We supply spares for small scooters and have no rear suspension unit of our own.
We want a replacement rear coilover shock absorber, sold as a boxed set for the owner or a small workshop to fit.

1. Volume is 20,000 sets a year, at a factory cost of 30 euros or less per set.
2. Unloaded length is 300 mm between bolt centres, within 2 mm.
3. The frame bracket takes a mount 20 mm wide, on an M10 bolt for some models and M8 for others. One set must fit both.
4. The engine end is a lug 19.5 mm wide, rounded at 15 mm about an M8 bolt. The angle between the two bolts differs by model.
5. Everything must stay within an 80 mm cylinder round the line between the bolts.
6. The full set weighs no more than 1.6 kg.
7. We need at least 50 mm of travel before any end cushion is touched.
8. The unit carries 900 N with one rider and 1,300 N with a passenger. The owner must be able to restore the same ride height, with no more than 150 N of hand force.
9. It must survive 5,000 N when a pothole bottoms it, and a wheel dropping free must not end metal on metal.
10. Bouncing must die out within two swings, and control must hold at damper speeds up to 2 m/s.
11. It works in spray, salt and grit, from -20 to +40 °C. If it holds pressure, a workshop must be able to restore that without dismantling it.
12. The maker is a metalworking shop that assembles by hand. It has no end grinder for springs and no peening or presetting plant.

The designer's answer:

**Where 300 mm goes**

Length is the scarce thing. From the engine bolt I spend 25 mm on the clevis, 9 on its jam nut, 35.5 on the hub, 18.5 on the bump stop and 57 on the stroke. The seal head's flange takes 3, the body 123, and the last 29 reaches the frame bolt. That adds up to 300.

The load cases are 900 and 1,300 N standing, 5,000 N bottoming, and the blow when the wheel drops. I estimate that blow at 2,100 N from normal ride height, and 6,000 N from full bump with all the preload in.

**Keeping gas out of the oil**

The entering rod displaces oil, so something must give way. A twin-tube damper lets gas and oil share a chamber, and hard shaking can draw gas into the valves. A separate reservoir cures that, but one 30 mm across beside the 42 mm top cap reaches 51 mm from the axis, and only 40 is allowed.

I choose one tube with a floating piston between oil and nitrogen. The rod is 12 mm and the bore 28 mm, so 57 mm of stroke moves the floating piston 57 × (12/28)² = 10.5 mm. A 24 mm bore would need 14.3 mm, in a unit with no length to spare.

Nitrogen is charged to 20 bar. I estimate a pressure drop across the piston of 20 bar at 2.5 m/s, against 21 bar absolute behind it. At -20 °C that falls to about 21 × 253 / 293 = 18 bar, so the oil could boil: the cold drop at 2 m/s must be worked out, and the charge or valve changed to suit. The price is a push on the rod of 2.0 N/mm² × 113 mm² = 226 N, even at full extension.

**A spring that is soft first**

Near 15 mm of travel the gas carries about 260 N, which leaves the spring 640 N for one rider. An even 32 N/mm spring suits that, but gives only about 2,000 N at the bump stop. I use 8 mm spring steel wire, 60 mm outside, with 11 turns, some wound closer at the frame end. These shut first, and the rate climbs from 32 to 50 N/mm. The force at the stop becomes about 2,500 N.

**Setting the ride height**

With a passenger the spring must carry 1,040 N at the same height. That takes 31 mm of deflection where one rider takes 20, so the seat must move 11 mm. A stepped cam could do it, but needs its own ramps and gives coarse steps. A collar on an M36 x 1.5 thread, jammed by a lock ring, gives 15 mm on the body. Run well past that, the spring could go solid in a pothole and throw the rider, so the thread ends there against uncut metal.

A second pair on the hub is the spring's lower seat. Left free it would add 4 mm that the ride height doesn't need, with no end stop, so high-strength threadlocker fixes it. At only 5 MPa of shear the collar holds 5 × π × 36 × 13.5 × 18 = 137,000 Nmm, or 137 Nm, far more than a hand puts on the spanner.

The cost target decides the rings: all four are turned from one notched aluminium extrusion, 55 mm across. It also rules out external damping adjusters. Nylon washers let the collars slip under the spring.

**Valves for two directions**

The piston has three long compression ports, 77 mm² in all, and three round rebound ports, 21 mm². Stacks of 0.1 mm spring steel shims cover them, 11 for compression and 9 for rebound. I estimate 180 N in compression and 510 N in rebound at 0.3 m/s. The ports run along the axis, so the piston can be pressed and sintered in steel, then grooved and lapped.

**Ends of travel**

In bump, a rubber stop on the hub meets the seal head's metal face and gives about 7 mm more. In rebound there is room for only 3 mm of cushion. At 6,000 N over 169 mm² it sees 36 MPa, too much for soft rubber, so it is hard polyurethane. It lands on a retainer pressed into the seal head.

In aluminium 3.4 mm thick, I estimate that the retainer would bend at 270 MPa, close to the yield of 6061. So it is C45 steel, hardened and tempered to a yield of at least 800 MPa. At 2.4 mm it sees 270 × (3.4 / 2.4)² = 542 MPa. The millimetre saved goes to the washer behind the buffer. At 1.5 mm that would see about 2,600 MPa and take a set. At 2.5 mm it sees 2,600 × (1.5 / 2.5)² = 936 MPa, and its spring steel is hardened to a yield of at least 1,200.

**Metal, mass and mounts**

The body is 6061-T6 aluminium. In steel at the same size it would add about 0.2 kg and bring the set to 1.72 kg, over the limit of 1.6. Hot and fully bottomed, I estimate 105 bar inside. The body's thinnest wall under pressure is 1.5 mm, at the cap's O-ring groove: 10.5 × 14 / 1.5 = 98 MPa.

Top cap and clevis are aluminium forgings, since 20,000 a year pays for dies; they need draft and round corners, most of which isn't drawn. The clevis has a 20 mm gap and screws into the hub, so it can be turned to the lug and locked. Its bridge is 6.5 mm thick, and the middle of each arm at the bolt stands 4.6 mm outside the stud's neck. At 5,000 N the bridge bends at 2,500 × 4.6 / (24 × 6.5² / 6) = 68 MPa.

The frame eye holds a rubber bush and a steel sleeve with a 10.2 mm bore. A spare sleeve with an 8.2 mm bore serves M8 frames.

**Making and buying**

Hub, seal head, floating piston and retainer are turned from bar, and the retainer is then hardened. The body is turned from drawn tube, honed and hard anodised. The rod is C45, hardened, ground and chromed. The eye bush, bump stop, nylon washers and top-out buffer are moulded; steel washers, shims, the valve cap's seal and the spanners are stamped.

The spring is coiled cold. With no end grinder, its ends are milled, then finished on a surface grinder. Stress relief, peening and presetting must be ordered outside.

Rod seal, wiper, O-rings, guide strips, the bronze guide bush, nuts and valve core are bought, and their seats follow the suppliers' standards.

**Order of assembly**

1. Press bush and sleeve into the top cap, then fit the valve.
2. Run the upper collar and its lock ring onto the body from the cap's end, fit the O-ring, then screw the body into the cap.
3. Load the seal head from its oil side.
4. Jam hub and nut on the rod's foot. Slide on bump stop, seal head and buffer, then clamp the piston stack.
5. Push the floating piston to depth, fill with oil, insert the rod and screw the seal head home.
6. Charge with nitrogen and test.
7. Fit washers and spring. Run on the lower collar and its lock ring with threadlocker, the ring flush with the start of the hub's thread, then fit jam nut and clevis.

**Check against the brief**

- **Cost:** not costed. Quotes must be totalled against the 30 euros before release. The shared extrusion, fixed valving and standard bought parts serve it.
- **Length:** met, 300 mm. Lining up the clevis backs it out by at most half a turn, 0.75 mm of the 2 allowed.
- **Mounts:** met for both frame bolts, with sleeves 20 mm long, the lug and any bolt angle.
- **Room:** met. The gas valve's cap reaches furthest, about 34 mm from the axis, of 40 allowed.
- **Mass:** met, 1.52 kg against 1.6, with both spanners, spare sleeve and about 35 g of oil.
- **Travel:** met, 57 mm against 50.
- **Ride height:** met, 11 mm needed and 15 available on the body alone. With the wheel hanging, 640 N × 0.2 × 44 mm is 5.6 Nm, or about 50 N on a 120 mm lever, against 150. Jamming the lock ring hard takes a second spanner to hold the collar, so the set has two.
- **Bottoming:** to be tested. The metal stresses worked above for bottoming are low, but the eye bush sees 5,000 / (14 × 18) = 20 MPa. Whether its sleeve then reaches the eye must be worked out, and the bush stiffened if so.
- **Wheel drop:** to be tested. The buffer keeps metal apart, and at 6,000 N I estimate that the retainer and the washer behind the buffer both stay below yield.
- **Bouncing:** to be tested. Average damping of 1,150 Ns/m against a critical 3,430 leaves about a tenth of the motion after one swing. With a passenger it is about a fifth, and a twentieth after two.
- **Control at 2 m/s:** to be tested. At 2.5 m/s I estimate the shims just under their elastic limit.
- **Weather and cold:** to be tested. With the stop crushed the pistons stay about 5 mm apart at 20 °C, and an estimated 3.3 mm at -20 °C.
- **Restoring pressure:** met, through the valve in the top cap.
- **Maker:** open. Milling and grinding 40,000 spring ends a year must be timed, or ordered outside.

One more point stays open. With all 15 mm of preload and the stop crushed, the spring is only 10 mm from solid. At about 3,600 N its wire sees 8 × 3,600 × 52 / (π × 8³) = 930 MPa, so its grade must be named and its fatigue worked out.

design.py (build123d, millimetres) builds the pieces and their assembly, and ends with product, the parts list, where each made piece names the folder of its shop programs.

FILE: design.py
"""Gas-charged coilover for a scooter's rear wheel, with its two hook spanners and a reducer sleeve for the eye.

Round pieces are built about Z. Places named *_AT are measured along the shock from the clevis bolt.
Outlines are corners (radius, z), or (radius, z, rounding).
"""
from math import cos, radians, sin, tan

from build123d import *


CENTRES = 300
EDGE = 0.5  # usual chamfer
PRELOAD_RANGE = 15  # with it used up, the spring is 17 from solid at the bump stop, and 10 with that crushed

# Threads: diameter, pitch
RING_M, RING_P = 36, 1.5  # rings on body; rings on hub and body into top cap, both with threadlocker
HEAD_M, HEAD_P = 31, 1  # seal head into body, with threadlocker; its crests clear the O-rings
STUD_M, STUD_P = 18, 1.5  # clevis into hub
FOOT_M, FOOT_P = 12, 1.25  # rod into hub, with threadlocker and a lock nut at 30 Nm
NUT_M, NUT_P = 8, 1  # piston nut, 12 Nm with threadlocker
PORT_M, PORT_P = 8, 1  # valve into top cap, with threadlocker
MOUTH_M, MOUTH_P = 7.7, 0.794  # 8V1 tyre valve mouth
CORE_M, CORE_P = 5.3, 0.706  # 5V1 valve core

# Clevis, for an M8 bolt
FORK_D, FORK_W, FORK_GAP, FORK_FLATS, FORK_HOLE = 35, 24, 20, 30, 8.2
FORK_TIP, FORK_CONE, FORK_STEP, FORK_THROAT, FORK_BASE = -11, 6.5, 12.5, 18.5, 25
FORK_ROUND, FORK_INNER_R, FORK_RAMP_R = 3.5, 1.5, 2.3
STUD_L, STUD_NECK_D, STUD_NECK_L = 27, 15.8, 3
JAM_AF, JAM_H = 27, 9

# Hub
HUB_L, HUB_NECK_D, HUB_FLARE_L, HUB_END_D, HUB_END_L = 35.5, 27, 6, 33.5, 5
HUB_TAP_L, HUB_DRILL_L = 20.3, 22.6
HUB_AF = 30  # flats that hold it against the lock nut and the piston nut

# Collars, lock rings and thrust washers
RING_D, NOTCHES, NOTCH_W, NOTCH_DEEP, NOTCH_R = 55, 8, 7, 3.5, 0.5
COLLAR_H, LOCK_H, LOCK_BEVEL = 6.5, 5.5, 1.5
FLARE_H, FLARE_D, FLARE_LAND, FLARE_BAND_D, FLARE_BAND_Z = 10, 44, 3.5, 50, 5.5
SPIGOT_D, SPIGOT_H = 43, 7  # centres the spring
THRUST_T, THRUST_BORE = 3, 43.4

# Spring: closed and ground ends; 32 N/mm, rising to 50 as the close turns shut
WIRE, SPRING_D = 8, 60
SPRING_L = 174.5  # fitted, with the upper collar backed off
SPRING_FREE = SPRING_L + 5  # 160 N at the least; drawn as wound, so half the difference lies in each thrust washer
COILS = [(1, 8.2), (5, 22.5), (0.75, 21), (1, 13), (2.25, 11), (1, 8.2)]  # turns, pitch
COIL_START = -1.5  # the wire's centre at its first tip
COIL_R = (SPRING_D - WIRE) / 2

# Rod and bump stop
ROD_D, ROD_PLAY = 12, 0.06
ROD_L, FOOT_L, FOOT_THREAD_Z, FOOT_TOP = 101, 14, 8, 10  # from the hub's face
PIN_D, PIN_L, PIN_THREAD_L = 7.95, 21, 6.5  # carries the piston
ROD_NUT_AF, ROD_NUT_H, BUMP_POCKET_D = 18, 6, 21  # the lock nut, and its room in the bump stop
BUMP_D, BUMP_L, BUMP_NOSE_D, BUMP_NOSE_L, GRIP_BORE = 30, 18.5, 19, 6, 11.5

# Body and seal head
BODY_D, BODY_L, BODY_PLAIN_L = 34, 123, 51
BORE, BORE_PLAY, MOUTH_THREAD_L, MOUTH_L, MOUTH_LEAD = 28, 0.1, 8.5, 10, 2.4
SEAL_D, SEAL_L, SEAL_GROOVE_D, SEAL_GROOVE_W, SEAL_GROOVE_Z = 33.4, 8, 31, 2, 118.5  # for an O-ring 31 x 1.5, which clears the cap's thread
HEAD_FLANGE, HEAD_BORE, PIN_HOLE_D, PIN_HOLE_L, PIN_HOLE_R = 3, 13, 3, 3, 11
HEAD_NECK_D, HEAD_NECK_L, HEAD_THREAD_Z, HEAD_GROOVE_Z = 29.4, 1.6, 11.5, 16
GROOVE_D, GROOVE_W = 24, 3.15  # for O-rings 24 x 2.5

# In the seal head, all put in from the oil side; at full extension guide bush and piston band are 25 apart
WIPER_D, WIPER_L, WIPER_Z = 16, 3, 1.5  # behind the face that the bump stop strikes
GUIDE_D, GUIDE_L = 18, 10  # bush to ISO 2795
GUIDE_PRESS, GUIDE_OVER = 0.04, 0.03  # as sold, s7 outside and F7 inside; pressed in on a sizing mandrel, it closes to 12 H7
LIP_D, LIP_L, LIP_SEAT_L = 19, 5, 5.6  # rod seal, in a housing to ISO 5597
RETAINER_D, RETAINER_L, PRESS = 22, 2.4, 0.06  # closes that housing and takes the top-out buffer
GUIDE_Z = WIPER_Z + WIPER_L
LIP_Z = GUIDE_Z + GUIDE_L
RETAINER_Z = LIP_Z + LIP_SEAT_L
HEAD_L = RETAINER_Z + RETAINER_L

# Piston and valves: about 180 N in compression and 510 N in rebound at 0.3 m/s; no cavitation up to 2.5 m/s
PISTON_D, PISTON_H, BAND_D, BAND_H, BAND_PLAY, BAND_SLIT = 27.6, 9, 24.9, 4, 0.1, 0.5  # band groove to ISO 10766
PORT_R, PORT_W, PORTS, BUMP_ARC = 9.3, 3, 3, 38
BUMP_INLET_W, REBOUND_INLET_W, INLET_DEEP, BLEED_W, BLEED_DEEP, PUNCH_DRAFT = 12, 5, 1.8, 2, 0.3, 10
SHIM_D, SHIM_T, SHIM_BORE, BUMP_SHIMS, REBOUND_SHIMS = 24, 0.1, 8.1, 11, 9
CLAMP_D, CLAMP_T, BACKING_D, BACKING_T = 10, 0.61, 20, 1.52
NUT_AF, NUT_H, BUFFER_T = 13, 4, 3
BUFFER_BACK_T = 2.5  # washer behind the buffer, for 6,000 N when the wheel drops
FLOAT_H, FLOAT_LAND, FLOAT_POCKET_D, FLOAT_POCKET_L, FLOAT_WEB, GAS_L = 11.5, 1.5, 21, 7, 2, 17.5
GAS_BAR, PEAK_BAR = 20, 105  # as charged; hot, with the bump stop crushed

# Top cap; the eye takes an M10 bolt
CAP_D, CAP_L, CAP_BEVEL = 42, 26.5, 2
CAP_DEEP, CAP_THREAD_L, CAP_MOUTH_L, CAP_LEAD, WELL_D, WELL_L = 21, 13, 14.5, 1.2, 12, 11
EYE_R, EYE_T, EYE_TAPER, EYE_BORE = 14, 18, 10, 22.4
BUSH_D, BUSH_BORE, BUSH_L, BUSH_ROUND = 23, 13.6, 18.5, 1.2
BUSH_DISH, BUSH_DISH_D = 1.5, 20  # its ends are moulded hollow; pressed in, it fills out to 19.5 long
SLEEVE_D, SLEEVE_BORE, SLEEVE_L = 14, 10.2, 20
REDUCER_BORE = 8.2  # below its countersunk mouths; it takes the sleeve's place for an M8 bolt

# Gas valve, square to the eye's side
VALVE_OUT, VALVE_DOWN, SPOT_D = 13, 24, 16
PORT_TAP_L, PORT_DEEP, PORT_LEAD_D, PORT_LEAD_ANGLE = 15, 16, 9.8, 60
STEM_AF, STEM_HEX_H = 11, 5
STEM_MOUTH_L, STEM_FOOT_L, STEM_NECK_D, STEM_NECK_L, PORT_SEAL_D = 8.5, 10, 6.6, 2.5, 9
STEM_BORE, STEM_SEAT_L, SEAT_ANGLE, CORE_DRILL, CORE_TAP_L = 4, 9.2, 17, 4.6, 8  # core chamber to ISO 20562
CORE_TAIL, CORE_BARREL, CORE_TOP, CORE_BORE, CORE_LIFT = 8, 1.7, 4.7, 2.3, 1.5
POPPET_D, NEEDLE_D, BRIDGE_W, BRIDGE_H = 2.9, 0.8, 1.2, 1.2
DUST_D, DUST_L, DUST_BAND_D, KNURL_FROM, KNURL_TO = 11, 11.5, 10, 3, 8
DUST_GAP, DUST_MOUTH_D, DUST_MOUTH_L, DUST_DRILL, DUST_DEEP, DUST_TAP_L = 0.5, 7.8, 1, 6.9, 10.5, 9.2
DISC_D, DISC_HOLE, DISC_T = 7.3, 4, 3  # ring seal in the valve cap, clear of the pin

# Hook spanner, hardened; about its hanging hole: x, y, rounding
SPANNER_T, SPANNER_HOLE = 3.04, 10
SPANNER = [(11, -8.5, 8.4), (11, 8.5, 8.4), (-102, 8.5, 13), (-122.5, -21, RING_D / 2), (-146.5, -5.5, 1.5),
           (-144.5, -1.5, 1.5), (-147.5, 2, 1.5), (-152, -2, 1.5), (-143.5, -21.5, 27), (-108, -21.5, 30),
           (-95, -4.5, 8), (-86, -4.5, 8), (-81, -8.5, 3)]

# Places along the shock
HUB_AT = FORK_BASE + JAM_H
FLARE_AT = HUB_AT + HUB_FLARE_L
SPRING_AT = FLARE_AT + FLARE_H + COLLAR_H + THRUST_T
COLLAR_AT = SPRING_AT + SPRING_L + THRUST_T + COLLAR_H
ROD_AT = HUB_AT + HUB_L
PIN_AT = ROD_AT + ROD_L
HEAD_AT = PIN_AT - BUFFER_T - HEAD_L
BODY_AT = HEAD_AT + HEAD_FLANGE
CAP_AT = BODY_AT + BODY_L - CAP_DEEP
THREAD_END_Z = COLLAR_AT - COLLAR_H - SPIGOT_H - PRELOAD_RANGE - BODY_AT  # on the body; uncut metal beyond it stops the collar
FLOAT_AT = BODY_AT + BODY_L - GAS_L - FLOAT_H
PISTON_AT = PIN_AT + BUFFER_BACK_T + CLAMP_T + BUMP_SHIMS * SHIM_T
NUT_AT = PISTON_AT + PISTON_H + REBOUND_SHIMS * SHIM_T + CLAMP_T + BACKING_T
EYE_Z = CENTRES - CAP_AT
STROKE = HEAD_AT - ROD_AT - BUMP_L
FLOAT_STROKE = round(STROKE * (ROD_D / BORE) ** 2, 1)
EYE = Pos(0, 0, EYE_Z) * Rot(90, 0, 0)
PORT = Pos(0, 0, EYE_Z) * Rot(0, 90 - EYE_TAPER, 0) * Pos(VALVE_DOWN, 0, VALVE_OUT)
UP = (Align.CENTER, Align.CENTER, Align.MIN)
DOWN = (Align.CENTER, Align.CENTER, Align.MAX)


def wall(d, z0, z1, first=EDGE, last=EDGE):
    """A diameter from z0 to z1 with a chamfer at each end; a bore's chamfers are negative."""
    start = [(d / 2 - first, z0)] if first else []
    end = [(d / 2 - last, z1)] if last else []
    return [*start, (d / 2, z0 + abs(first)), (d / 2, z1 - abs(last)), *end]


def point(d):
    """Length of a 118 degree drill point."""
    return d / 2 / tan(radians(59))


def profile(corners):
    with BuildSketch() as sketch:
        Polygon(*[c[:2] for c in corners], align=None)
        for x, y, rounding in (c for c in corners if len(c) == 3):
            fillet(sketch.vertices().sort_by_distance((x, y, 0))[0], rounding)
    return sketch.sketch


def turned(outside, bore=None):
    """An outline revolved about Z, solid or round a bore."""
    bore = bore or [(0, outside[0][1]), (0, outside[-1][1])]
    with BuildPart() as part:
        with BuildSketch(Plane.XZ):
            add(profile(outside + bore[::-1]))
        revolve(axis=Axis.Z)
    return part.part


def ring(d, bore, height, z=0):
    with BuildPart() as part:
        with BuildSketch(Plane.XY.offset(z)):
            Circle(d / 2)
            Circle(bore / 2, mode=Mode.SUBTRACT)
        extrude(amount=height)
    return part.part


def hexagon_outline(across, height):
    """Turns a hexagon's corners off at 30 degrees."""
    rim = across / 2 / cos(radians(30)) + 0.1
    drop = (rim - across / 2) * tan(radians(30))
    return [(across / 2, 0), (rim, drop), (rim, height - drop), (across / 2, height)]


def hexagon(across, height):
    with BuildPart() as part:
        with BuildSketch():
            RegularPolygon(across / 2, 6, major_radius=False)
        extrude(amount=height)
        add(turned(hexagon_outline(across, height)), mode=Mode.INTERSECT)
    return part.part


def notches():
    with BuildSketch() as sketch:
        with PolarLocations(RING_D / 2, NOTCHES):
            RectangleRounded(2 * NOTCH_DEEP, NOTCH_W, NOTCH_R)
    return sketch.sketch


def notched(outside):
    """A threaded ring with notches for the spanner's tooth."""
    height = outside[-1][1]
    with BuildPart() as part:
        add(turned(outside, wall(RING_M, 0, height, -EDGE, -EDGE)))
        extrude(notches(), amount=height, mode=Mode.SUBTRACT)
    return part.part


CAP_OUTSIDE = wall(CAP_D, 0, CAP_L, last=CAP_BEVEL)
CAP_BORE = [*wall(RING_M, 0, CAP_THREAD_L, -EDGE, 0), (RING_M / 2 - 0.8, CAP_THREAD_L), (RING_M / 2 - 0.8, CAP_MOUTH_L),
            (SEAL_D / 2, CAP_MOUTH_L + CAP_LEAD), (SEAL_D / 2, CAP_DEEP), (WELL_D / 2, CAP_DEEP)]

PORT_LEAD = (PORT_LEAD_D - PORT_SEAL_D) / 2 / tan(radians(PORT_LEAD_ANGLE / 2))


def eye_outline():
    """The eye's face: a round end, and sides that spread toward the cup."""
    foot = CAP_L - CAP_BEVEL
    touch = (EYE_R * cos(radians(EYE_TAPER)), EYE_Z + EYE_R * sin(radians(EYE_TAPER)))
    half = touch[0] + (touch[1] - foot) * tan(radians(EYE_TAPER))
    with BuildSketch() as sketch:
        with BuildLine():
            Polyline(touch, (half, foot), (-half, foot), (-touch[0], touch[1]))
            ThreePointArc(touch, (0, EYE_Z + EYE_R), (-touch[0], touch[1]))
        make_face()
    return sketch.sketch


def make_top_cap():
    with BuildPart() as part:
        with BuildSketch(Plane.XZ):
            add(eye_outline())
        extrude(amount=EYE_T / 2, both=True)
        add(turned([*CAP_OUTSIDE, (CAP_OUTSIDE[-1][0], EYE_Z + EYE_R)]), mode=Mode.INTERSECT)
        well = CAP_DEEP + WELL_L
        add(turned(CAP_OUTSIDE))
        add(turned([*CAP_BORE, (WELL_D / 2, well), (0.01, well + point(WELL_D))]), mode=Mode.SUBTRACT)
        with Locations(EYE):
            add(turned(wall(EYE_BORE, -EYE_T / 2, EYE_T / 2, -EDGE, -EDGE)), mode=Mode.SUBTRACT)
        with Locations(PORT):  # spot face, lead-in, O-ring seat and thread, open to the gas
            Cylinder(SPOT_D / 2, STEM_HEX_H * 2, align=UP, mode=Mode.SUBTRACT)
            Cone(PORT_SEAL_D / 2, PORT_LEAD_D / 2, PORT_LEAD, align=DOWN, mode=Mode.SUBTRACT)
            Cylinder(PORT_SEAL_D / 2, STEM_NECK_L, align=DOWN, mode=Mode.SUBTRACT)
            Cylinder(PORT_M / 2, PORT_TAP_L, align=DOWN, mode=Mode.SUBTRACT)
            Cylinder((PORT_M - PORT_P) / 2, PORT_DEEP, align=DOWN, mode=Mode.SUBTRACT)
    return part.part


BUSH_INSIDE = [(BUSH_DISH_D / 2, -BUSH_L / 2), *wall(BUSH_BORE, BUSH_DISH - BUSH_L / 2, BUSH_L / 2 - BUSH_DISH, 0, 0), (BUSH_DISH_D / 2, BUSH_L / 2)]


def make_eye_bush():
    return turned([(BUSH_D / 2, -BUSH_L / 2, BUSH_ROUND), (BUSH_D / 2, BUSH_L / 2, BUSH_ROUND)], BUSH_INSIDE)


SLEEVE_OUTSIDE = wall(SLEEVE_D, 0, SLEEVE_L, 0.4, 0.4)
SLEEVE_INSIDE = wall(SLEEVE_BORE, 0, SLEEVE_L, -0.4, -0.4)
REDUCER_INSIDE = wall(REDUCER_BORE, 0, SLEEVE_L, -1.2, -1.2)


def make_sleeve():
    return turned(SLEEVE_OUTSIDE, SLEEVE_INSIDE)


def make_reducer_sleeve():
    return turned(SLEEVE_OUTSIDE, REDUCER_INSIDE)


STEM_TOP = STEM_HEX_H + STEM_MOUTH_L
SEAT_Z, SEAT_TAPER_L = STEM_TOP - STEM_SEAT_L, (CORE_DRILL - STEM_BORE) / 2 / tan(radians(SEAT_ANGLE / 2))
STEM_FOOT = wall(PORT_M, -STEM_FOOT_L, 0, 0.7, 0)
STEM_MOUTH = wall(MOUTH_M, STEM_HEX_H, STEM_TOP, 0, EDGE)


def make_valve_stem():
    with BuildPart() as part:
        add(hexagon(STEM_AF, STEM_HEX_H))
        add([turned(STEM_FOOT), turned(STEM_MOUTH)])
        add(ring(STEM_AF, STEM_NECK_D, STEM_NECK_L, -STEM_NECK_L), mode=Mode.SUBTRACT)
        inside = [*wall(STEM_BORE, -STEM_FOOT_L, SEAT_Z - SEAT_TAPER_L, 0, 0),
                  *wall(CORE_DRILL, SEAT_Z, STEM_TOP - CORE_TAP_L, 0, 0), *wall(CORE_M, STEM_TOP - CORE_TAP_L, STEM_TOP, 0, 0)]
        add(turned(inside), mode=Mode.SUBTRACT)
    return part.part


def make_valve_core():
    """Barrel of a standard core, from its seat: tail, tapered sealing band, thread, and the bridge that guides the pin."""
    outside = [*wall(POPPET_D, -CORE_TAIL, -SEAT_TAPER_L, 0, 0), (STEM_BORE / 2, -SEAT_TAPER_L),
               *wall(CORE_DRILL, 0, CORE_BARREL, 0, 0), *wall(CORE_M, CORE_BARREL, CORE_TOP, 0, 0)]
    with BuildPart() as part:
        add(turned(outside, wall(CORE_BORE, -CORE_TAIL, CORE_TOP, 0, 0)))
        with Locations((0, 0, CORE_TOP)):
            Box(CORE_DRILL - 1, BRIDGE_W, BRIDGE_H, align=UP)
        Cylinder(NEEDLE_D / 2 + 0.03, STEM_SEAT_L, align=UP, mode=Mode.SUBTRACT)
    return part.part


def make_valve_pin():
    """The core's poppet, pin and head; its own spring is inside the unit."""
    head = CORE_TOP + BRIDGE_H + CORE_LIFT
    return turned([*wall(POPPET_D, -CORE_TAIL - 2, -CORE_TAIL, 0, 0), *wall(NEEDLE_D, -CORE_TAIL, head, 0, 0), *wall(2 * NEEDLE_D, head, head + 1, 0, 0)])


DUST_OUTSIDE = [*wall(DUST_BAND_D, 0, KNURL_FROM - EDGE, 0.3, 0), (DUST_D / 2, KNURL_FROM), (DUST_D / 2, KNURL_TO),
                *wall(DUST_BAND_D, KNURL_TO + EDGE, DUST_L, 0, 1)]


def make_valve_cap():
    """Knurled on its largest diameter."""
    with BuildPart() as part:
        add(turned(DUST_OUTSIDE))
        Cylinder(DUST_MOUTH_D / 2, DUST_MOUTH_L, align=UP, mode=Mode.SUBTRACT)
        Cylinder(MOUTH_M / 2, DUST_TAP_L, align=UP, mode=Mode.SUBTRACT)
        Cylinder(DUST_DRILL / 2, DUST_DEEP, align=UP, mode=Mode.SUBTRACT)
    return part.part


def make_cap_seal():
    return ring(DISC_D, DISC_HOLE, DISC_T)


BODY_OUTSIDE = [*wall(BODY_D, 0, BODY_PLAIN_L, 0.3, 0), (RING_M / 2, BODY_PLAIN_L + 1), (RING_M / 2, BODY_L - SEAL_L - 1),
                *wall(SEAL_D - BORE_PLAY, BODY_L - SEAL_L, BODY_L, 0, EDGE)]
BODY_BORE = [*wall(HEAD_M, 0, MOUTH_THREAD_L, -0.3, 0), (HEAD_M / 2 - 0.55, MOUTH_THREAD_L), (HEAD_M / 2 - 0.55, MOUTH_L),
             *wall(BORE, MOUTH_L + MOUTH_LEAD, BODY_L, 0, -0.3)]


def make_body():
    with BuildPart() as part:
        add(turned(BODY_OUTSIDE, BODY_BORE))
        add(ring(RING_M, SEAL_GROOVE_D, SEAL_GROOVE_W, SEAL_GROOVE_Z), mode=Mode.SUBTRACT)
    return part.part


HEAD_OUTSIDE = [*wall(BODY_D, 0, HEAD_FLANGE, 1, 0.3), *wall(HEAD_M, HEAD_FLANGE, HEAD_THREAD_Z - 1.5, 0, 0),
                *wall(BORE - BORE_PLAY, HEAD_THREAD_Z, HEAD_L, 0, 0.3)]
HEAD_INSIDE = [*wall(HEAD_BORE, 0, WIPER_Z, -0.3, 0), *wall(WIPER_D, WIPER_Z, GUIDE_Z, 0, -0.3), *wall(GUIDE_D, GUIDE_Z, LIP_Z - 1, 0, 0),
               *wall(LIP_D, LIP_Z, RETAINER_Z, 0, -EDGE), *wall(RETAINER_D, RETAINER_Z, HEAD_L, 0, -0.2)]
RETAINER_OUTSIDE = wall(RETAINER_D + PRESS, 0, RETAINER_L, 0.3, 0.3)
RETAINER_INSIDE = wall(HEAD_BORE, 0, RETAINER_L, -0.3, -0.3)


def make_seal_head():
    with BuildPart() as part:
        add(turned(HEAD_OUTSIDE, HEAD_INSIDE))
        add(ring(BODY_D, HEAD_NECK_D, HEAD_NECK_L, HEAD_FLANGE), mode=Mode.SUBTRACT)
        add(ring(BODY_D, GROOVE_D, GROOVE_W, HEAD_GROOVE_Z), mode=Mode.SUBTRACT)
        with PolarLocations(PIN_HOLE_R, 2):  # for a pin spanner
            add(turned([*wall(PIN_HOLE_D, 0, PIN_HOLE_L, 0, 0), (0.01, PIN_HOLE_L + point(PIN_HOLE_D))]), mode=Mode.SUBTRACT)
    return part.part


def make_seal_retainer():
    return turned(RETAINER_OUTSIDE, RETAINER_INSIDE)


def make_lip_seal(d, length):
    """Rod seal or wiper: the lip at its upper end presses on the rod, the rim on its seat."""
    return turned([(d / 2, 0), (d / 2 + 0.3, length)], [(ROD_D / 2, 0), (ROD_D / 2 - 0.4, length)])


def make_o_ring(bore, cord):
    with BuildPart() as part:
        Torus((bore + cord) / 2, cord / 2)
    return part.part


def make_nut(thread, across, height):
    with BuildPart() as part:
        add(hexagon(across, height))
        Cylinder(thread / 2, height, align=UP, mode=Mode.SUBTRACT)
    return part.part


FLOAT_OUTSIDE = wall(PISTON_D, 0, FLOAT_H, 0.3, 0.3)
FLOAT_GROOVE_Z = FLOAT_H - FLOAT_LAND - GROOVE_W

def make_floating_piston():
    with BuildPart() as part:
        add(turned(FLOAT_OUTSIDE))
        add(ring(BORE, BAND_D, BAND_H, FLOAT_LAND), mode=Mode.SUBTRACT)
        add(ring(BORE, GROOVE_D, GROOVE_W, FLOAT_GROOVE_Z), mode=Mode.SUBTRACT)
        Cylinder(FLOAT_POCKET_D / 2, FLOAT_POCKET_L, align=UP, mode=Mode.SUBTRACT)  # room for the piston's nut and washer
        with Locations((0, 0, FLOAT_POCKET_L + FLOAT_WEB)):  # more room for the gas
            Cylinder(FLOAT_POCKET_D / 2, FLOAT_H, align=UP, mode=Mode.SUBTRACT)
    return part.part


ROD_OUTSIDE = [*wall(FOOT_M, -FOOT_L, FOOT_TOP, 0.9, 0), *wall(ROD_D - ROD_PLAY, FOOT_TOP, ROD_L, 0, 0.3),
               *wall(PIN_D, ROD_L, ROD_L + PIN_L - PIN_THREAD_L, 0, 0), *wall(NUT_M, ROD_L + PIN_L - PIN_THREAD_L, ROD_L + PIN_L, 0, 0.7)]

def make_rod():
    return turned(ROD_OUTSIDE)


def piston_ports():
    """Long compression ports, and round rebound ports between them."""
    with BuildSketch() as sketch:
        with PolarLocations(0, PORTS):
            SlotArc(Edge.make_circle(PORT_R, start_angle=-BUMP_ARC / 2, end_angle=BUMP_ARC / 2), PORT_W)
        with PolarLocations(PORT_R, PORTS, 180 / PORTS):
            Circle(PORT_W / 2)
    return sketch.sketch


def piston_channels(width, deep, count, start):
    """Channels in a face, from the rim in under the shims to a port."""
    with BuildPart() as part:
        with BuildSketch():
            with PolarLocations(PORT_R - EDGE, count, start):
                Rectangle(PISTON_D / 2, width, align=(Align.MIN, Align.CENTER))
        extrude(amount=deep, taper=PUNCH_DRAFT)
    return part.part


def piston_blank():
    """Each port is shut by the shims on one face and fed by a channel in the other."""
    with BuildPart() as part:
        with BuildSketch():
            Circle(PISTON_D / 2)
            Circle(NUT_M / 2, mode=Mode.SUBTRACT)
            add(piston_ports(), mode=Mode.SUBTRACT)
        extrude(amount=PISTON_H)
        add(piston_channels(REBOUND_INLET_W, INLET_DEEP, PORTS, 180 / PORTS), mode=Mode.SUBTRACT)
        add(piston_channels(BLEED_W, BLEED_DEEP, 1, 0), mode=Mode.SUBTRACT)
        with Locations(Pos(0, 0, PISTON_H) * Rot(180, 0, 0)):
            add(piston_channels(BUMP_INLET_W, INLET_DEEP, PORTS, 0), mode=Mode.SUBTRACT)
    return part.part


BAND_Z = (PISTON_H - BAND_H) / 2


def make_piston():
    with BuildPart() as part:
        add(piston_blank())
        add(ring(BORE, BAND_D, BAND_H, BAND_Z), mode=Mode.SUBTRACT)
    return part.part


def make_piston_band():
    """Standard split guide ring."""
    with BuildPart() as part:
        add(ring(BORE - ROD_PLAY, BAND_D, BAND_H - BAND_PLAY))
        Box(BORE, BAND_SLIT, 2 * BAND_H, align=(Align.MIN, Align.CENTER, Align.CENTER), mode=Mode.SUBTRACT)
    return part.part


def make_valve_shim():
    return ring(SHIM_D, SHIM_BORE, SHIM_T)


def make_clamp_shim():
    return ring(CLAMP_D, SHIM_BORE, CLAMP_T)


def make_backing_washer():
    return ring(BACKING_D, SHIM_BORE, BACKING_T)


def make_buffer_washer():
    return ring(BACKING_D, SHIM_BORE, BUFFER_BACK_T)


def make_top_out_buffer():
    return ring(BACKING_D, GRIP_BORE, BUFFER_T)


BUMP_INSIDE = [*wall(BUMP_POCKET_D, 0, ROD_NUT_H, 0, 0), *wall(GRIP_BORE, ROD_NUT_H, BUMP_L, 0, 0)]


def make_bump_stop():
    outside = [(BUMP_D / 2, 0), (BUMP_D / 2, BUMP_L - BUMP_NOSE_L, 5), (BUMP_NOSE_D / 2, BUMP_L)]
    return turned(outside, BUMP_INSIDE)


HUB_OUTSIDE = [(HUB_NECK_D / 2, 0), (HUB_NECK_D / 2, HUB_FLARE_L / 2, 6), (HUB_END_D / 2, HUB_FLARE_L), (RING_M / 2, HUB_FLARE_L + 1.2),
               (RING_M / 2, HUB_L - HUB_END_L - 1.2), *wall(HUB_END_D, HUB_L - HUB_END_L, HUB_L, 0, 1)]


def make_hub():
    bore = [*wall(STUD_M, 0, HUB_TAP_L, 0, 0), *wall(STUD_M - STUD_P, HUB_TAP_L, HUB_DRILL_L, 0, 0), *wall(FOOT_M, HUB_DRILL_L, HUB_L, 0, 0)]
    with BuildPart() as part:
        add(turned(HUB_OUTSIDE, bore))
        with Locations(*[(side * HUB_AF, 0, HUB_L) for side in (-1, 1)]):
            Box(HUB_AF, RING_M, HUB_END_L, align=DOWN, mode=Mode.SUBTRACT)
    return part.part


COLLAR_OUTSIDE = [*wall(RING_D, 0, COLLAR_H), *wall(SPIGOT_D, COLLAR_H, COLLAR_H + SPIGOT_H, 0, EDGE)]
LOCK_OUTSIDE = wall(RING_D, 0, LOCK_H, last=LOCK_BEVEL)
FLARE_OUTSIDE = [*wall(RING_D, 0, FLARE_LAND, last=1), *wall(FLARE_BAND_D, FLARE_LAND, FLARE_BAND_Z, 0, 0), (FLARE_D / 2, FLARE_H, 2.5), (RING_M / 2 + 1.5, FLARE_H)]


def make_collar():
    return notched(COLLAR_OUTSIDE)


def make_lock_ring():
    return notched(LOCK_OUTSIDE)


def make_flared_ring():
    return notched(FLARE_OUTSIDE)


def make_thrust_washer():
    return ring(RING_D, THRUST_BORE, THRUST_T)


def make_spring():
    """Right-handed, wound closer at the eye end, so that its rate rises as those turns shut."""
    points, z = [(COIL_R, 0, COIL_START)], COIL_START
    for turns, pitch in COILS:
        for _ in range(round(turns * 12)):
            z += pitch / 12
            angle = radians(30 * len(points))
            points.append((COIL_R * cos(angle), COIL_R * sin(angle), z))
    with BuildPart() as part:
        with BuildLine():
            path = Spline(points)
        with BuildSketch(Plane(path @ 0, z_dir=path % 0)):
            Circle(WIRE / 2)
        sweep(path=path, is_frenet=True)
        Box(2 * SPRING_D, 2 * SPRING_D, SPRING_FREE, align=UP, mode=Mode.INTERSECT)
    return part.part


FORK_OUTSIDE = [(FORK_D / 2 - FORK_CONE, FORK_TIP), (FORK_D / 2, FORK_TIP + FORK_CONE), (FORK_D / 2, FORK_BASE, FORK_ROUND)]
STUD_OUTSIDE = wall(STUD_M, FORK_BASE, FORK_BASE + STUD_L, 0, 1)


def make_clevis():
    with BuildPart() as part:
        add(turned(FORK_OUTSIDE + STUD_OUTSIDE))
        add(ring(STUD_M + 1, STUD_NECK_D, STUD_NECK_L, FORK_BASE), mode=Mode.SUBTRACT)
        Box(2 * FORK_D, FORK_W, 4 * FORK_D, mode=Mode.INTERSECT)
        with BuildSketch(Plane.XZ):
            with Locations((0, FORK_THROAT)):
                RectangleRounded(FORK_GAP, 2 * FORK_D, FORK_INNER_R, align=(Align.CENTER, Align.MAX))
            with Locations(*[(side * (FORK_FLATS + FORK_GAP) / 2, FORK_STEP) for side in (-1, 1)]):  # flats for bolt head and nut
                RectangleRounded(FORK_GAP, 2 * FORK_D, FORK_RAMP_R, align=(Align.CENTER, Align.MAX))
        extrude(amount=FORK_W, both=True, mode=Mode.SUBTRACT)
        Cylinder(FORK_HOLE / 2, FORK_D, rotation=(0, 90, 0), mode=Mode.SUBTRACT)
    return part.part


def make_spanner():
    with BuildPart() as part:
        with BuildSketch():
            add(profile(SPANNER))
            Circle(SPANNER_HOLE / 2, mode=Mode.SUBTRACT)
        extrude(amount=SPANNER_T)
    return part.part


ROLL = 30
SHOCK = Pos(0, 0, SPRING_D / 2) * Rot(ROLL, 0, 0) * Rot(0, 90, 0) * Rot(0, 0, -90)
FLIP = Rot(180, 0, 0)


def at(z, turn=0):
    return SHOCK * Pos(0, 0, z) * Rot(0, 0, turn)


def spot(place):
    return list(place.position)


def way(place):
    return list(Plane(place).z_dir)


VALVE = at(CAP_AT) * PORT
CORE = VALVE * Pos(0, 0, SEAT_Z)
DUST = VALVE * Pos(0, 0, STEM_HEX_H + DUST_GAP)
SPANNER_PLACE, REDUCER_PLACE = Pos(197.5, -97, 0) * Rot(0, 0, -20), Pos(217, -65.5, 0)
SECOND_SPANNER_PLACE = SPANNER_PLACE * Pos(0, -32, 0)

if __name__ == "__main__":
    collar, thrust, band, o_ring = make_collar(), make_thrust_washer(), make_piston_band(), make_o_ring(GROOVE_D, 2.5)
    shim, clamp, spanner = make_valve_shim(), make_clamp_shim(), make_spanner()
    assembly = Compound(children=[
        at(CAP_AT) * make_top_cap(),  # Top cap-1
        at(CAP_AT) * EYE * make_eye_bush(),  # Eye bush-1
        at(CAP_AT) * EYE * Pos(0, 0, -SLEEVE_L / 2) * make_sleeve(),  # Sleeve-1
        VALVE * make_valve_stem(),  # Valve stem-1
        VALVE * Pos(0, 0, -(STEM_NECK_L + PORT_LEAD) / 2) * make_o_ring(6.5, 1.5),  # Valve O-ring-1
        CORE * make_valve_core(),  # Valve core-1
        CORE * make_valve_pin(),  # Valve pin-1
        DUST * make_valve_cap(),  # Valve cap-1
        DUST * Pos(0, 0, DUST_DEEP - DISC_T) * make_cap_seal(),  # Cap seal-1
        at(BODY_AT) * make_body(),  # Body-1
        at(BODY_AT + SEAL_GROOVE_Z + SEAL_GROOVE_W / 2) * make_o_ring(SEAL_GROOVE_D, 1.5),  # Cap O-ring-1
        at(FLOAT_AT) * make_floating_piston(),  # Floating piston-1
        at(FLOAT_AT + FLOAT_GROOVE_Z + GROOVE_W / 2) * o_ring,  # Bore O-ring-1
        at(FLOAT_AT + FLOAT_LAND + BAND_PLAY / 2) * band,  # Piston band-2
        at(HEAD_AT, 35) * make_seal_head(),  # Seal head-1
        at(HEAD_AT + HEAD_GROOVE_Z + GROOVE_W / 2) * o_ring,  # Bore O-ring-2
        at(HEAD_AT + GUIDE_Z) * FLIP * make_lip_seal(WIPER_D, WIPER_L),  # Wiper-1
        at(HEAD_AT + LIP_Z) * make_lip_seal(LIP_D, LIP_L),  # Rod seal-1
        at(HEAD_AT + GUIDE_Z) * ring(GUIDE_D + GUIDE_PRESS, ROD_D + GUIDE_OVER, GUIDE_L),  # Guide bush-1
        at(HEAD_AT + RETAINER_Z) * make_seal_retainer(),  # Seal retainer-1
        at(ROD_AT) * make_rod(),  # Rod-1
        at(ROD_AT) * make_nut(FOOT_M, ROD_NUT_AF, ROD_NUT_H),  # Rod nut-1
        at(PIN_AT - BUFFER_T) * make_top_out_buffer(),  # Top-out buffer-1
        at(PIN_AT) * make_buffer_washer(),  # Buffer washer-1
        at(NUT_AT - BACKING_T) * make_backing_washer(),  # Backing washer-1
        *[at(z) * clamp for z in (PIN_AT + BUFFER_BACK_T, NUT_AT - BACKING_T - CLAMP_T)],  # Clamp shim
        *[at(PISTON_AT + (k - BUMP_SHIMS) * SHIM_T) * shim for k in range(BUMP_SHIMS)],  # Valve shim
        *[at(PISTON_AT + PISTON_H + k * SHIM_T) * shim for k in range(REBOUND_SHIMS)],  # Valve shim
        at(PISTON_AT) * make_piston(),  # Piston-1
        at(PISTON_AT + BAND_Z + BAND_PLAY / 2) * band,  # Piston band-1
        at(NUT_AT) * make_nut(NUT_M, NUT_AF, NUT_H),  # Piston nut-1
        at(ROD_AT) * make_bump_stop(),  # Bump stop-1
        at(HUB_AT) * make_hub(),  # Hub-1
        at(COLLAR_AT, 12) * FLIP * collar,  # Collar-1
        at(COLLAR_AT, 12) * make_lock_ring(),  # Lock ring-1
        at(FLARE_AT + FLARE_H, 34) * collar,  # Collar-2
        at(FLARE_AT + FLARE_H, -4) * FLIP * make_flared_ring(),  # Flared ring-1
        *[at(z) * thrust for z in (SPRING_AT + SPRING_L, SPRING_AT - THRUST_T)],  # Thrust washer
        at(SPRING_AT - (SPRING_FREE - SPRING_L) / 2) * make_spring(),  # Spring-1
        at(FORK_BASE, 34) * make_nut(STUD_M, JAM_AF, JAM_H),  # Jam nut-1
        at(0, -8) * make_clevis(),  # Clevis-1
        SPANNER_PLACE * spanner,  # Spanner-1
        SECOND_SPANNER_PLACE * spanner,  # Spanner-2
        REDUCER_PLACE * make_reducer_sleeve(),  # Reducer sleeve-1
    ])

    ALU, SILVER = "aluminium 6061-T6", "polished aluminium"
    GOLD, YELLOW_ZINC = "gold", "brass"
    OUT, IN = [-1, 0, 0], [1, 0, 0]

    def made(folder, material, finish, *threads, **more):
        listed = [{"male": male, "d": d, "pitch": p, "from": list(a), "to": list(b)} for male, d, p, a, b in threads]
        return {"folder": folder, "material": material, "finish": finish, **({"threads": listed} if listed else {}), **more}

    def thread(male, d, pitch, z0, z1, place=Pos()):
        return male, d, pitch, (place * Pos(0, 0, z0)).position, (place * Pos(0, 0, z1)).position

    def put(copy, towards, travel):
        return {"put": [copy], "from": towards, "travel": travel}

    def group(name, first, *steps):
        return {"group": name, "steps": [{"put": [first]}, *steps]}

    def setting(name, on, moves, z, pitch, degrees, jammed, **more):
        return {"name": name, "type": "screw", "on": on, "moves": moves, "at": spot(at(z)), "axis": IN, "pitch": pitch, "range": sorted([0, degrees]),
                "holds_by": jammed, **more}

    shims = [f"Valve shim-{k + 1}" for k in range(BUMP_SHIMS + REBOUND_SHIMS)]
    stack = ["Buffer washer-1", "Clamp shim-1", *shims[:BUMP_SHIMS], "Piston-1", *shims[BUMP_SHIMS:], "Clamp shim-2", "Backing washer-1", "Piston nut-1"]
    preload, uncap = -360 * PRELOAD_RANGE / RING_P, round(360 * STEM_MOUTH_L / MOUTH_P)
    upper_pair, fork_pair = ["Lock ring-1", "Collar-1"], ["Jam nut-1", "Hub-1"]
    product = {
        "name": "Scooter coilover shock absorber",
        "yearly": 20000,
        "part_of": "scooter",
        "stands": False,
        "mounted": ["Sleeve-1"],  # the damper swings a few degrees about it as the bush twists
        "pieces": {
            "Top cap": made("top_cap", ALU, SILVER, thread(False, RING_M, RING_P, 0, CAP_THREAD_L), thread(False, PORT_M, PORT_P, -STEM_NECK_L, -PORT_TAP_L, PORT)),
            "Eye bush": made("eye_bush", "rubber NR", "black rubber"),
            "Sleeve": made("sleeve", "free-cutting steel 11SMnPb30", YELLOW_ZINC),
            "Reducer sleeve": made("reducer_sleeve", "free-cutting steel 11SMnPb30", YELLOW_ZINC),
            "Valve stem": made("valve_stem", "brass C360", "brass", thread(True, PORT_M, PORT_P, -STEM_FOOT_L, -STEM_NECK_L),
                               thread(True, MOUTH_M, MOUTH_P, STEM_HEX_H, STEM_TOP), thread(False, CORE_M, CORE_P, STEM_TOP - CORE_TAP_L, STEM_TOP)),
            "Valve cap": made("valve_cap", ALU, GOLD, thread(False, MOUTH_M, MOUTH_P, 0, DUST_TAP_L)),
            "Cap seal": made("cap_seal", "rubber NBR", "black rubber"),
            "Body": made("body", ALU, GOLD, thread(True, RING_M, RING_P, THREAD_END_Z, BODY_L - SEAL_L), thread(False, HEAD_M, HEAD_P, 0, MOUTH_THREAD_L)),
            "Floating piston": made("floating_piston", ALU, "aluminium"),
            "Seal head": made("seal_head", ALU, GOLD, thread(True, HEAD_M, HEAD_P, HEAD_FLANGE + HEAD_NECK_L, HEAD_THREAD_Z)),
            "Seal retainer": made("seal_retainer", "steel C45", "steel"),  # hardened and tempered
            "Rod": made("rod", "steel C45", "chrome", thread(True, FOOT_M, FOOT_P, -FOOT_L, FOOT_THREAD_Z),
                        thread(True, NUT_M, NUT_P, ROD_L + PIN_L - PIN_THREAD_L, ROD_L + PIN_L)),
            "Top-out buffer": made("top_out_buffer", "TPU", "black rubber"),  # oil-resistant polyurethane, 95 Shore A
            "Backing washer": made("backing_washer", "spring steel", "steel"),
            "Buffer washer": made("buffer_washer", "spring steel", "steel"),
            "Clamp shim": made("clamp_shim", "spring steel", "steel"),
            "Valve shim": made("valve_shim", "spring steel", "steel", flexible=True),
            "Piston": made("piston", "sintered steel", "steel"),
            "Bump stop": made("bump_stop", "rubber NR", "black rubber"),
            "Hub": made("hub", ALU, SILVER, thread(True, RING_M, RING_P, HUB_FLARE_L, HUB_L - HUB_END_L),
                        thread(False, STUD_M, STUD_P, 0, HUB_TAP_L), thread(False, FOOT_M, FOOT_P, HUB_DRILL_L, HUB_L)),
            "Collar": made("collar", ALU, GOLD, thread(False, RING_M, RING_P, 0, COLLAR_H + SPIGOT_H)),
            "Lock ring": made("lock_ring", ALU, GOLD, thread(False, RING_M, RING_P, 0, LOCK_H)),
            "Flared ring": made("flared_ring", ALU, GOLD, thread(False, RING_M, RING_P, 0, FLARE_H)),
            "Thrust washer": made("thrust_washer", "PA6", "#b4aca4 plastic"),
            "Spring": made("spring", "spring steel", "#c42a2c paint"),
            "Clevis": made("clevis", ALU, "aluminium", thread(True, STUD_M, STUD_P, FORK_BASE + STUD_NECK_L, FORK_BASE + STUD_L)),
            "Spanner": made("spanner", "steel C45", "#2c2a26 paint"),
            "Jam nut": {"bought": "thin hexagon nut DIN 439 M18 x 1.5, yellow zinc", "material": "steel", "finish": YELLOW_ZINC, "grams": 26,
                        "threads": [{"male": False, "d": STUD_M, "pitch": STUD_P, "from": [0, 0, 0], "to": [0, 0, JAM_H]}]},
            "Rod nut": {"bought": "ISO4035 M12x1.25"},
            "Piston nut": {"bought": "ISO4035 M8x1"},
            "Valve O-ring": {"bought": "ORING 6.5x1.5", "material": "rubber NBR"},

            "Cap O-ring": {"bought": "ORING 31x1.5", "material": "rubber NBR"},
            "Bore O-ring": {"bought": "ORING 24x2.5", "material": "rubber NBR"},
            "Piston band": {"bought": "guide strip for an ISO 10766 groove 4 x 1.55, bore 28, bronze-filled PTFE", "material": "PTFE", "finish": "#5a4a3c plastic", "grams": 1.2, "flexible": True},
            "Rod seal": {"bought": "U-cup rod seal 12 x 19 x 5, 160 bar", "material": "rubber NBR", "finish": "black rubber", "grams": 0.8},
            "Wiper": {"bought": "press-in rod wiper 12 x 16 x 3", "material": "rubber NBR", "finish": "black rubber", "grams": 1},
            "Guide bush": {"bought": "oil-filled sintered bronze bush 12 x 18 x 10, F7/s7", "material": "bronze", "finish": "bronze", "grams": 9},
            "Valve core": {"bought": "high-pressure valve core 5V1, short, 140 bar", "material": "brass", "finish": "brass", "grams": 0.8,
                           "threads": [{"male": True, "d": CORE_M, "pitch": CORE_P, "from": [0, 0, CORE_BARREL], "to": [0, 0, CORE_TOP]}]},
            "Valve pin": {"bought": "high-pressure valve core 5V1, short, 140 bar", "material": "brass", "finish": "brass", "grams": 0.2},
        },

        "bodies": {
            "damper": ["Body-1"],
            "rod": ["Rod-1", *stack, "Piston band-1", "Top-out buffer-1", "Bump stop-1", "Rod nut-1", "Hub-1",
                    "Flared ring-1", "Collar-2", "Thrust washer-2"],
            "floating piston": ["Floating piston-1", "Bore O-ring-1", "Piston band-2"],
            "collar": ["Collar-1", "Thrust washer-1"],  # each washer slips on its collar, so the spring is never wound
            "lock ring": ["Lock ring-1"],
            "clevis": ["Clevis-1"],
            "jam nut": ["Jam nut-1"],
            "valve cap": ["Valve cap-1", "Cap seal-1"],
            "valve pin": ["Valve pin-1"],
            "spanner": ["Spanner-1"],
            "second spanner": ["Spanner-2"],
            "reducer": ["Reducer sleeve-1"],
        },
        "joins": [["Eye bush-1", "Top cap-1", "press"], ["Sleeve-1", "Eye bush-1", "press"], ["Cap seal-1", "Valve cap-1", "press"],
                  ["Guide bush-1", "Seal head-1", "press"], ["Wiper-1", "Seal head-1", "press"], ["Seal retainer-1", "Seal head-1", "press"],
                  ["Bump stop-1", "Rod-1", "press"], ["Top-out buffer-1", "Rod-1", "press"],
                  # screwed home with threadlocker
                  ["Body-1", "Top cap-1", "glue"], ["Valve stem-1", "Top cap-1", "glue"], ["Seal head-1", "Body-1", "glue"],
                  ["Piston nut-1", "Rod-1", "glue"], ["Hub-1", "Rod-1", "glue"],
                  ["Collar-2", "Hub-1", "glue"], ["Flared ring-1", "Hub-1", "glue"]],
        "joints": [
            # To where the bump stop is touched, which gives about 7 more; the rod can also turn
            {"name": "stroke", "type": "slide", "on": "damper", "moves": "rod", "at": spot(at(PIN_AT)), "axis": IN, "range": [0, STROKE]},
            # The oil that the rod displaces drives it, and the gas returns it
            {"name": "gas", "type": "slide", "on": "damper", "moves": "floating piston", "at": spot(at(FLOAT_AT)), "axis": IN,
             "range": [0, GAS_L], "holds_by": "load"},
            # The body's thread ends at full preload
            setting("preload", "damper", "collar", COLLAR_AT, RING_P, preload, upper_pair),
            setting("lock", "damper", "lock ring", COLLAR_AT, RING_P, preload, upper_pair, after={"preload": preload}),
            setting("align", "rod", "clevis", HUB_AT, STUD_P, -180, fork_pair),
            setting("jam", "clevis", "jam nut", HUB_AT, STUD_P, 180, fork_pair, after={"align": -180}),
            {"name": "uncap", "type": "screw", "on": "damper", "moves": "valve cap", "at": spot(DUST), "axis": way(DUST), "pitch": MOUTH_P,
             "range": [0, uncap], "comes_out": True, "holds_by": ["Cap seal-1", "Valve stem-1"]},
            {"name": "charge", "type": "slide", "on": "damper", "moves": "valve pin", "at": spot(CORE), "axis": way(CORE * FLIP),
             "range": [0, CORE_LIFT], "after": {"uncap": uncap}, "holds_by": "load"},
            *[{"name": f"take {body}", "type": "slide", "on": "damper", "moves": body, "at": spot(place), "axis": [0, 0, 1], "range": [0, SPRING_D], "loose": True}
              for body, place in (("spanner", SPANNER_PLACE), ("second spanner", SECOND_SPANNER_PLACE), ("reducer", REDUCER_PLACE))],
        ],
        "stops": [{"joint": "stroke", "at": 0, "between": ["Top-out buffer-1", "Seal retainer-1"]},
                  {"joint": "stroke", "at": STROKE, "between": ["Bump stop-1", "Seal head-1"]},
                  {"joint": "gas", "at": GAS_L, "between": ["Floating piston-1", "Top cap-1"]}],
        # A compression spring: it only shortens between the washers
        "springs": [{"copy": "Spring-1", "from": ["rod", spot(at(SPRING_AT))], "to": ["collar", spot(at(SPRING_AT + SPRING_L))]}],
        "order": [
            {"put": ["Top cap-1"]},
            put("Eye bush-1", way(SHOCK * EYE), 25),
            put("Sleeve-1", way(SHOCK * EYE), 25),
            group("valve", "Valve stem-1", put("Valve O-ring-1", way(VALVE * FLIP), 12),
                  {"put": ["Valve core-1", "Valve pin-1"], "from": way(VALVE), "travel": 25}),
            put("@valve", way(VALVE), 20),
            group("tube", "Body-1", put("Collar-1", IN, 45), put("Lock ring-1", IN, 30), put("Cap O-ring-1", IN, 10)),
            put("@tube", OUT, 30),
            group("separator", "Floating piston-1", put("Bore O-ring-1", IN, 12), put("Piston band-2", OUT, 12)),
            put("@separator", OUT, 110),
            group("head", "Seal head-1", *[put(c, IN, 25) for c in ("Wiper-1", "Guide bush-1", "Rod seal-1", "Seal retainer-1", "Bore O-ring-2")]),
            group("piston", "Piston-1", put("Piston band-1", IN, 12)),
            group("rod", "Rod-1", put("Rod nut-1", OUT, 25), put("Hub-1", OUT, 20),
                  put("Bump stop-1", IN, 125), put("@head", IN, 55), put("Top-out buffer-1", IN, 30),  # a tapered sleeve guards the lips
                  *[put("@piston" if c == "Piston-1" else c, IN, 30) for c in stack]),
            put("@rod", OUT, 50),  # oil is poured in before this step and nitrogen charged after it
            group("dust cap", "Valve cap-1", put("Cap seal-1", way(VALVE * FLIP), 15)),
            put("@dust cap", way(VALVE), 15),
            put("Thrust washer-1", OUT, 215),
            put("Spring-1", OUT, 215),
            put("Thrust washer-2", OUT, 30),
            put("Collar-2", OUT, 35),
            put("Flared ring-1", OUT, 25),
            group("fork", "Clevis-1", put("Jam nut-1", IN, 30)),
            put("@fork", OUT, 25),
            put("Spanner-1", [0, 0, 1], 20),
            put("Spanner-2", [0, 0, 1], 20),
            put("Reducer sleeve-1", [0, 0, 1], 20),
        ],
        "spec": {
            "grams": 1480,
            "flows": [{"of": "nitrogen", "bar": GAS_BAR, "in": spot(CORE * Pos(0, CORE_M / 3, CORE_TOP + 2)), "out": spot(at(FLOAT_AT + FLOAT_H + GAS_L / 2)),
                       "open": {"uncap": uncap, "charge": CORE_LIFT}, "shut": {"charge": 0}},
                      {"of": "oil", "bar": GAS_BAR, "in": spot(at(FLOAT_AT - GAS_L)), "out": spot(at(PIN_AT) * Pos(0, (BACKING_D + BORE) / 4, 0))}],
            "loads": [{"on": "Clevis-1", "newtons": 5000, "way": IN, "at": spot(at(0))}, {"in": "Body-1", "bar": PEAK_BAR}],
        },
        "show": [
            {"move": {"stroke": STROKE, "gas": FLOAT_STROKE}, "seconds": 1},
            {"move": {"stroke": 0, "gas": 0}, "seconds": 1.3},
            {"move": {"preload": preload / 2}, "seconds": 1.3},
            {"move": {"lock": preload / 2}, "seconds": 1},
            {"move": {"stroke": STROKE, "gas": FLOAT_STROKE}, "seconds": 0.8},
            {"move": {"stroke": 0, "gas": 0}, "seconds": 1.1},
        ],
    }
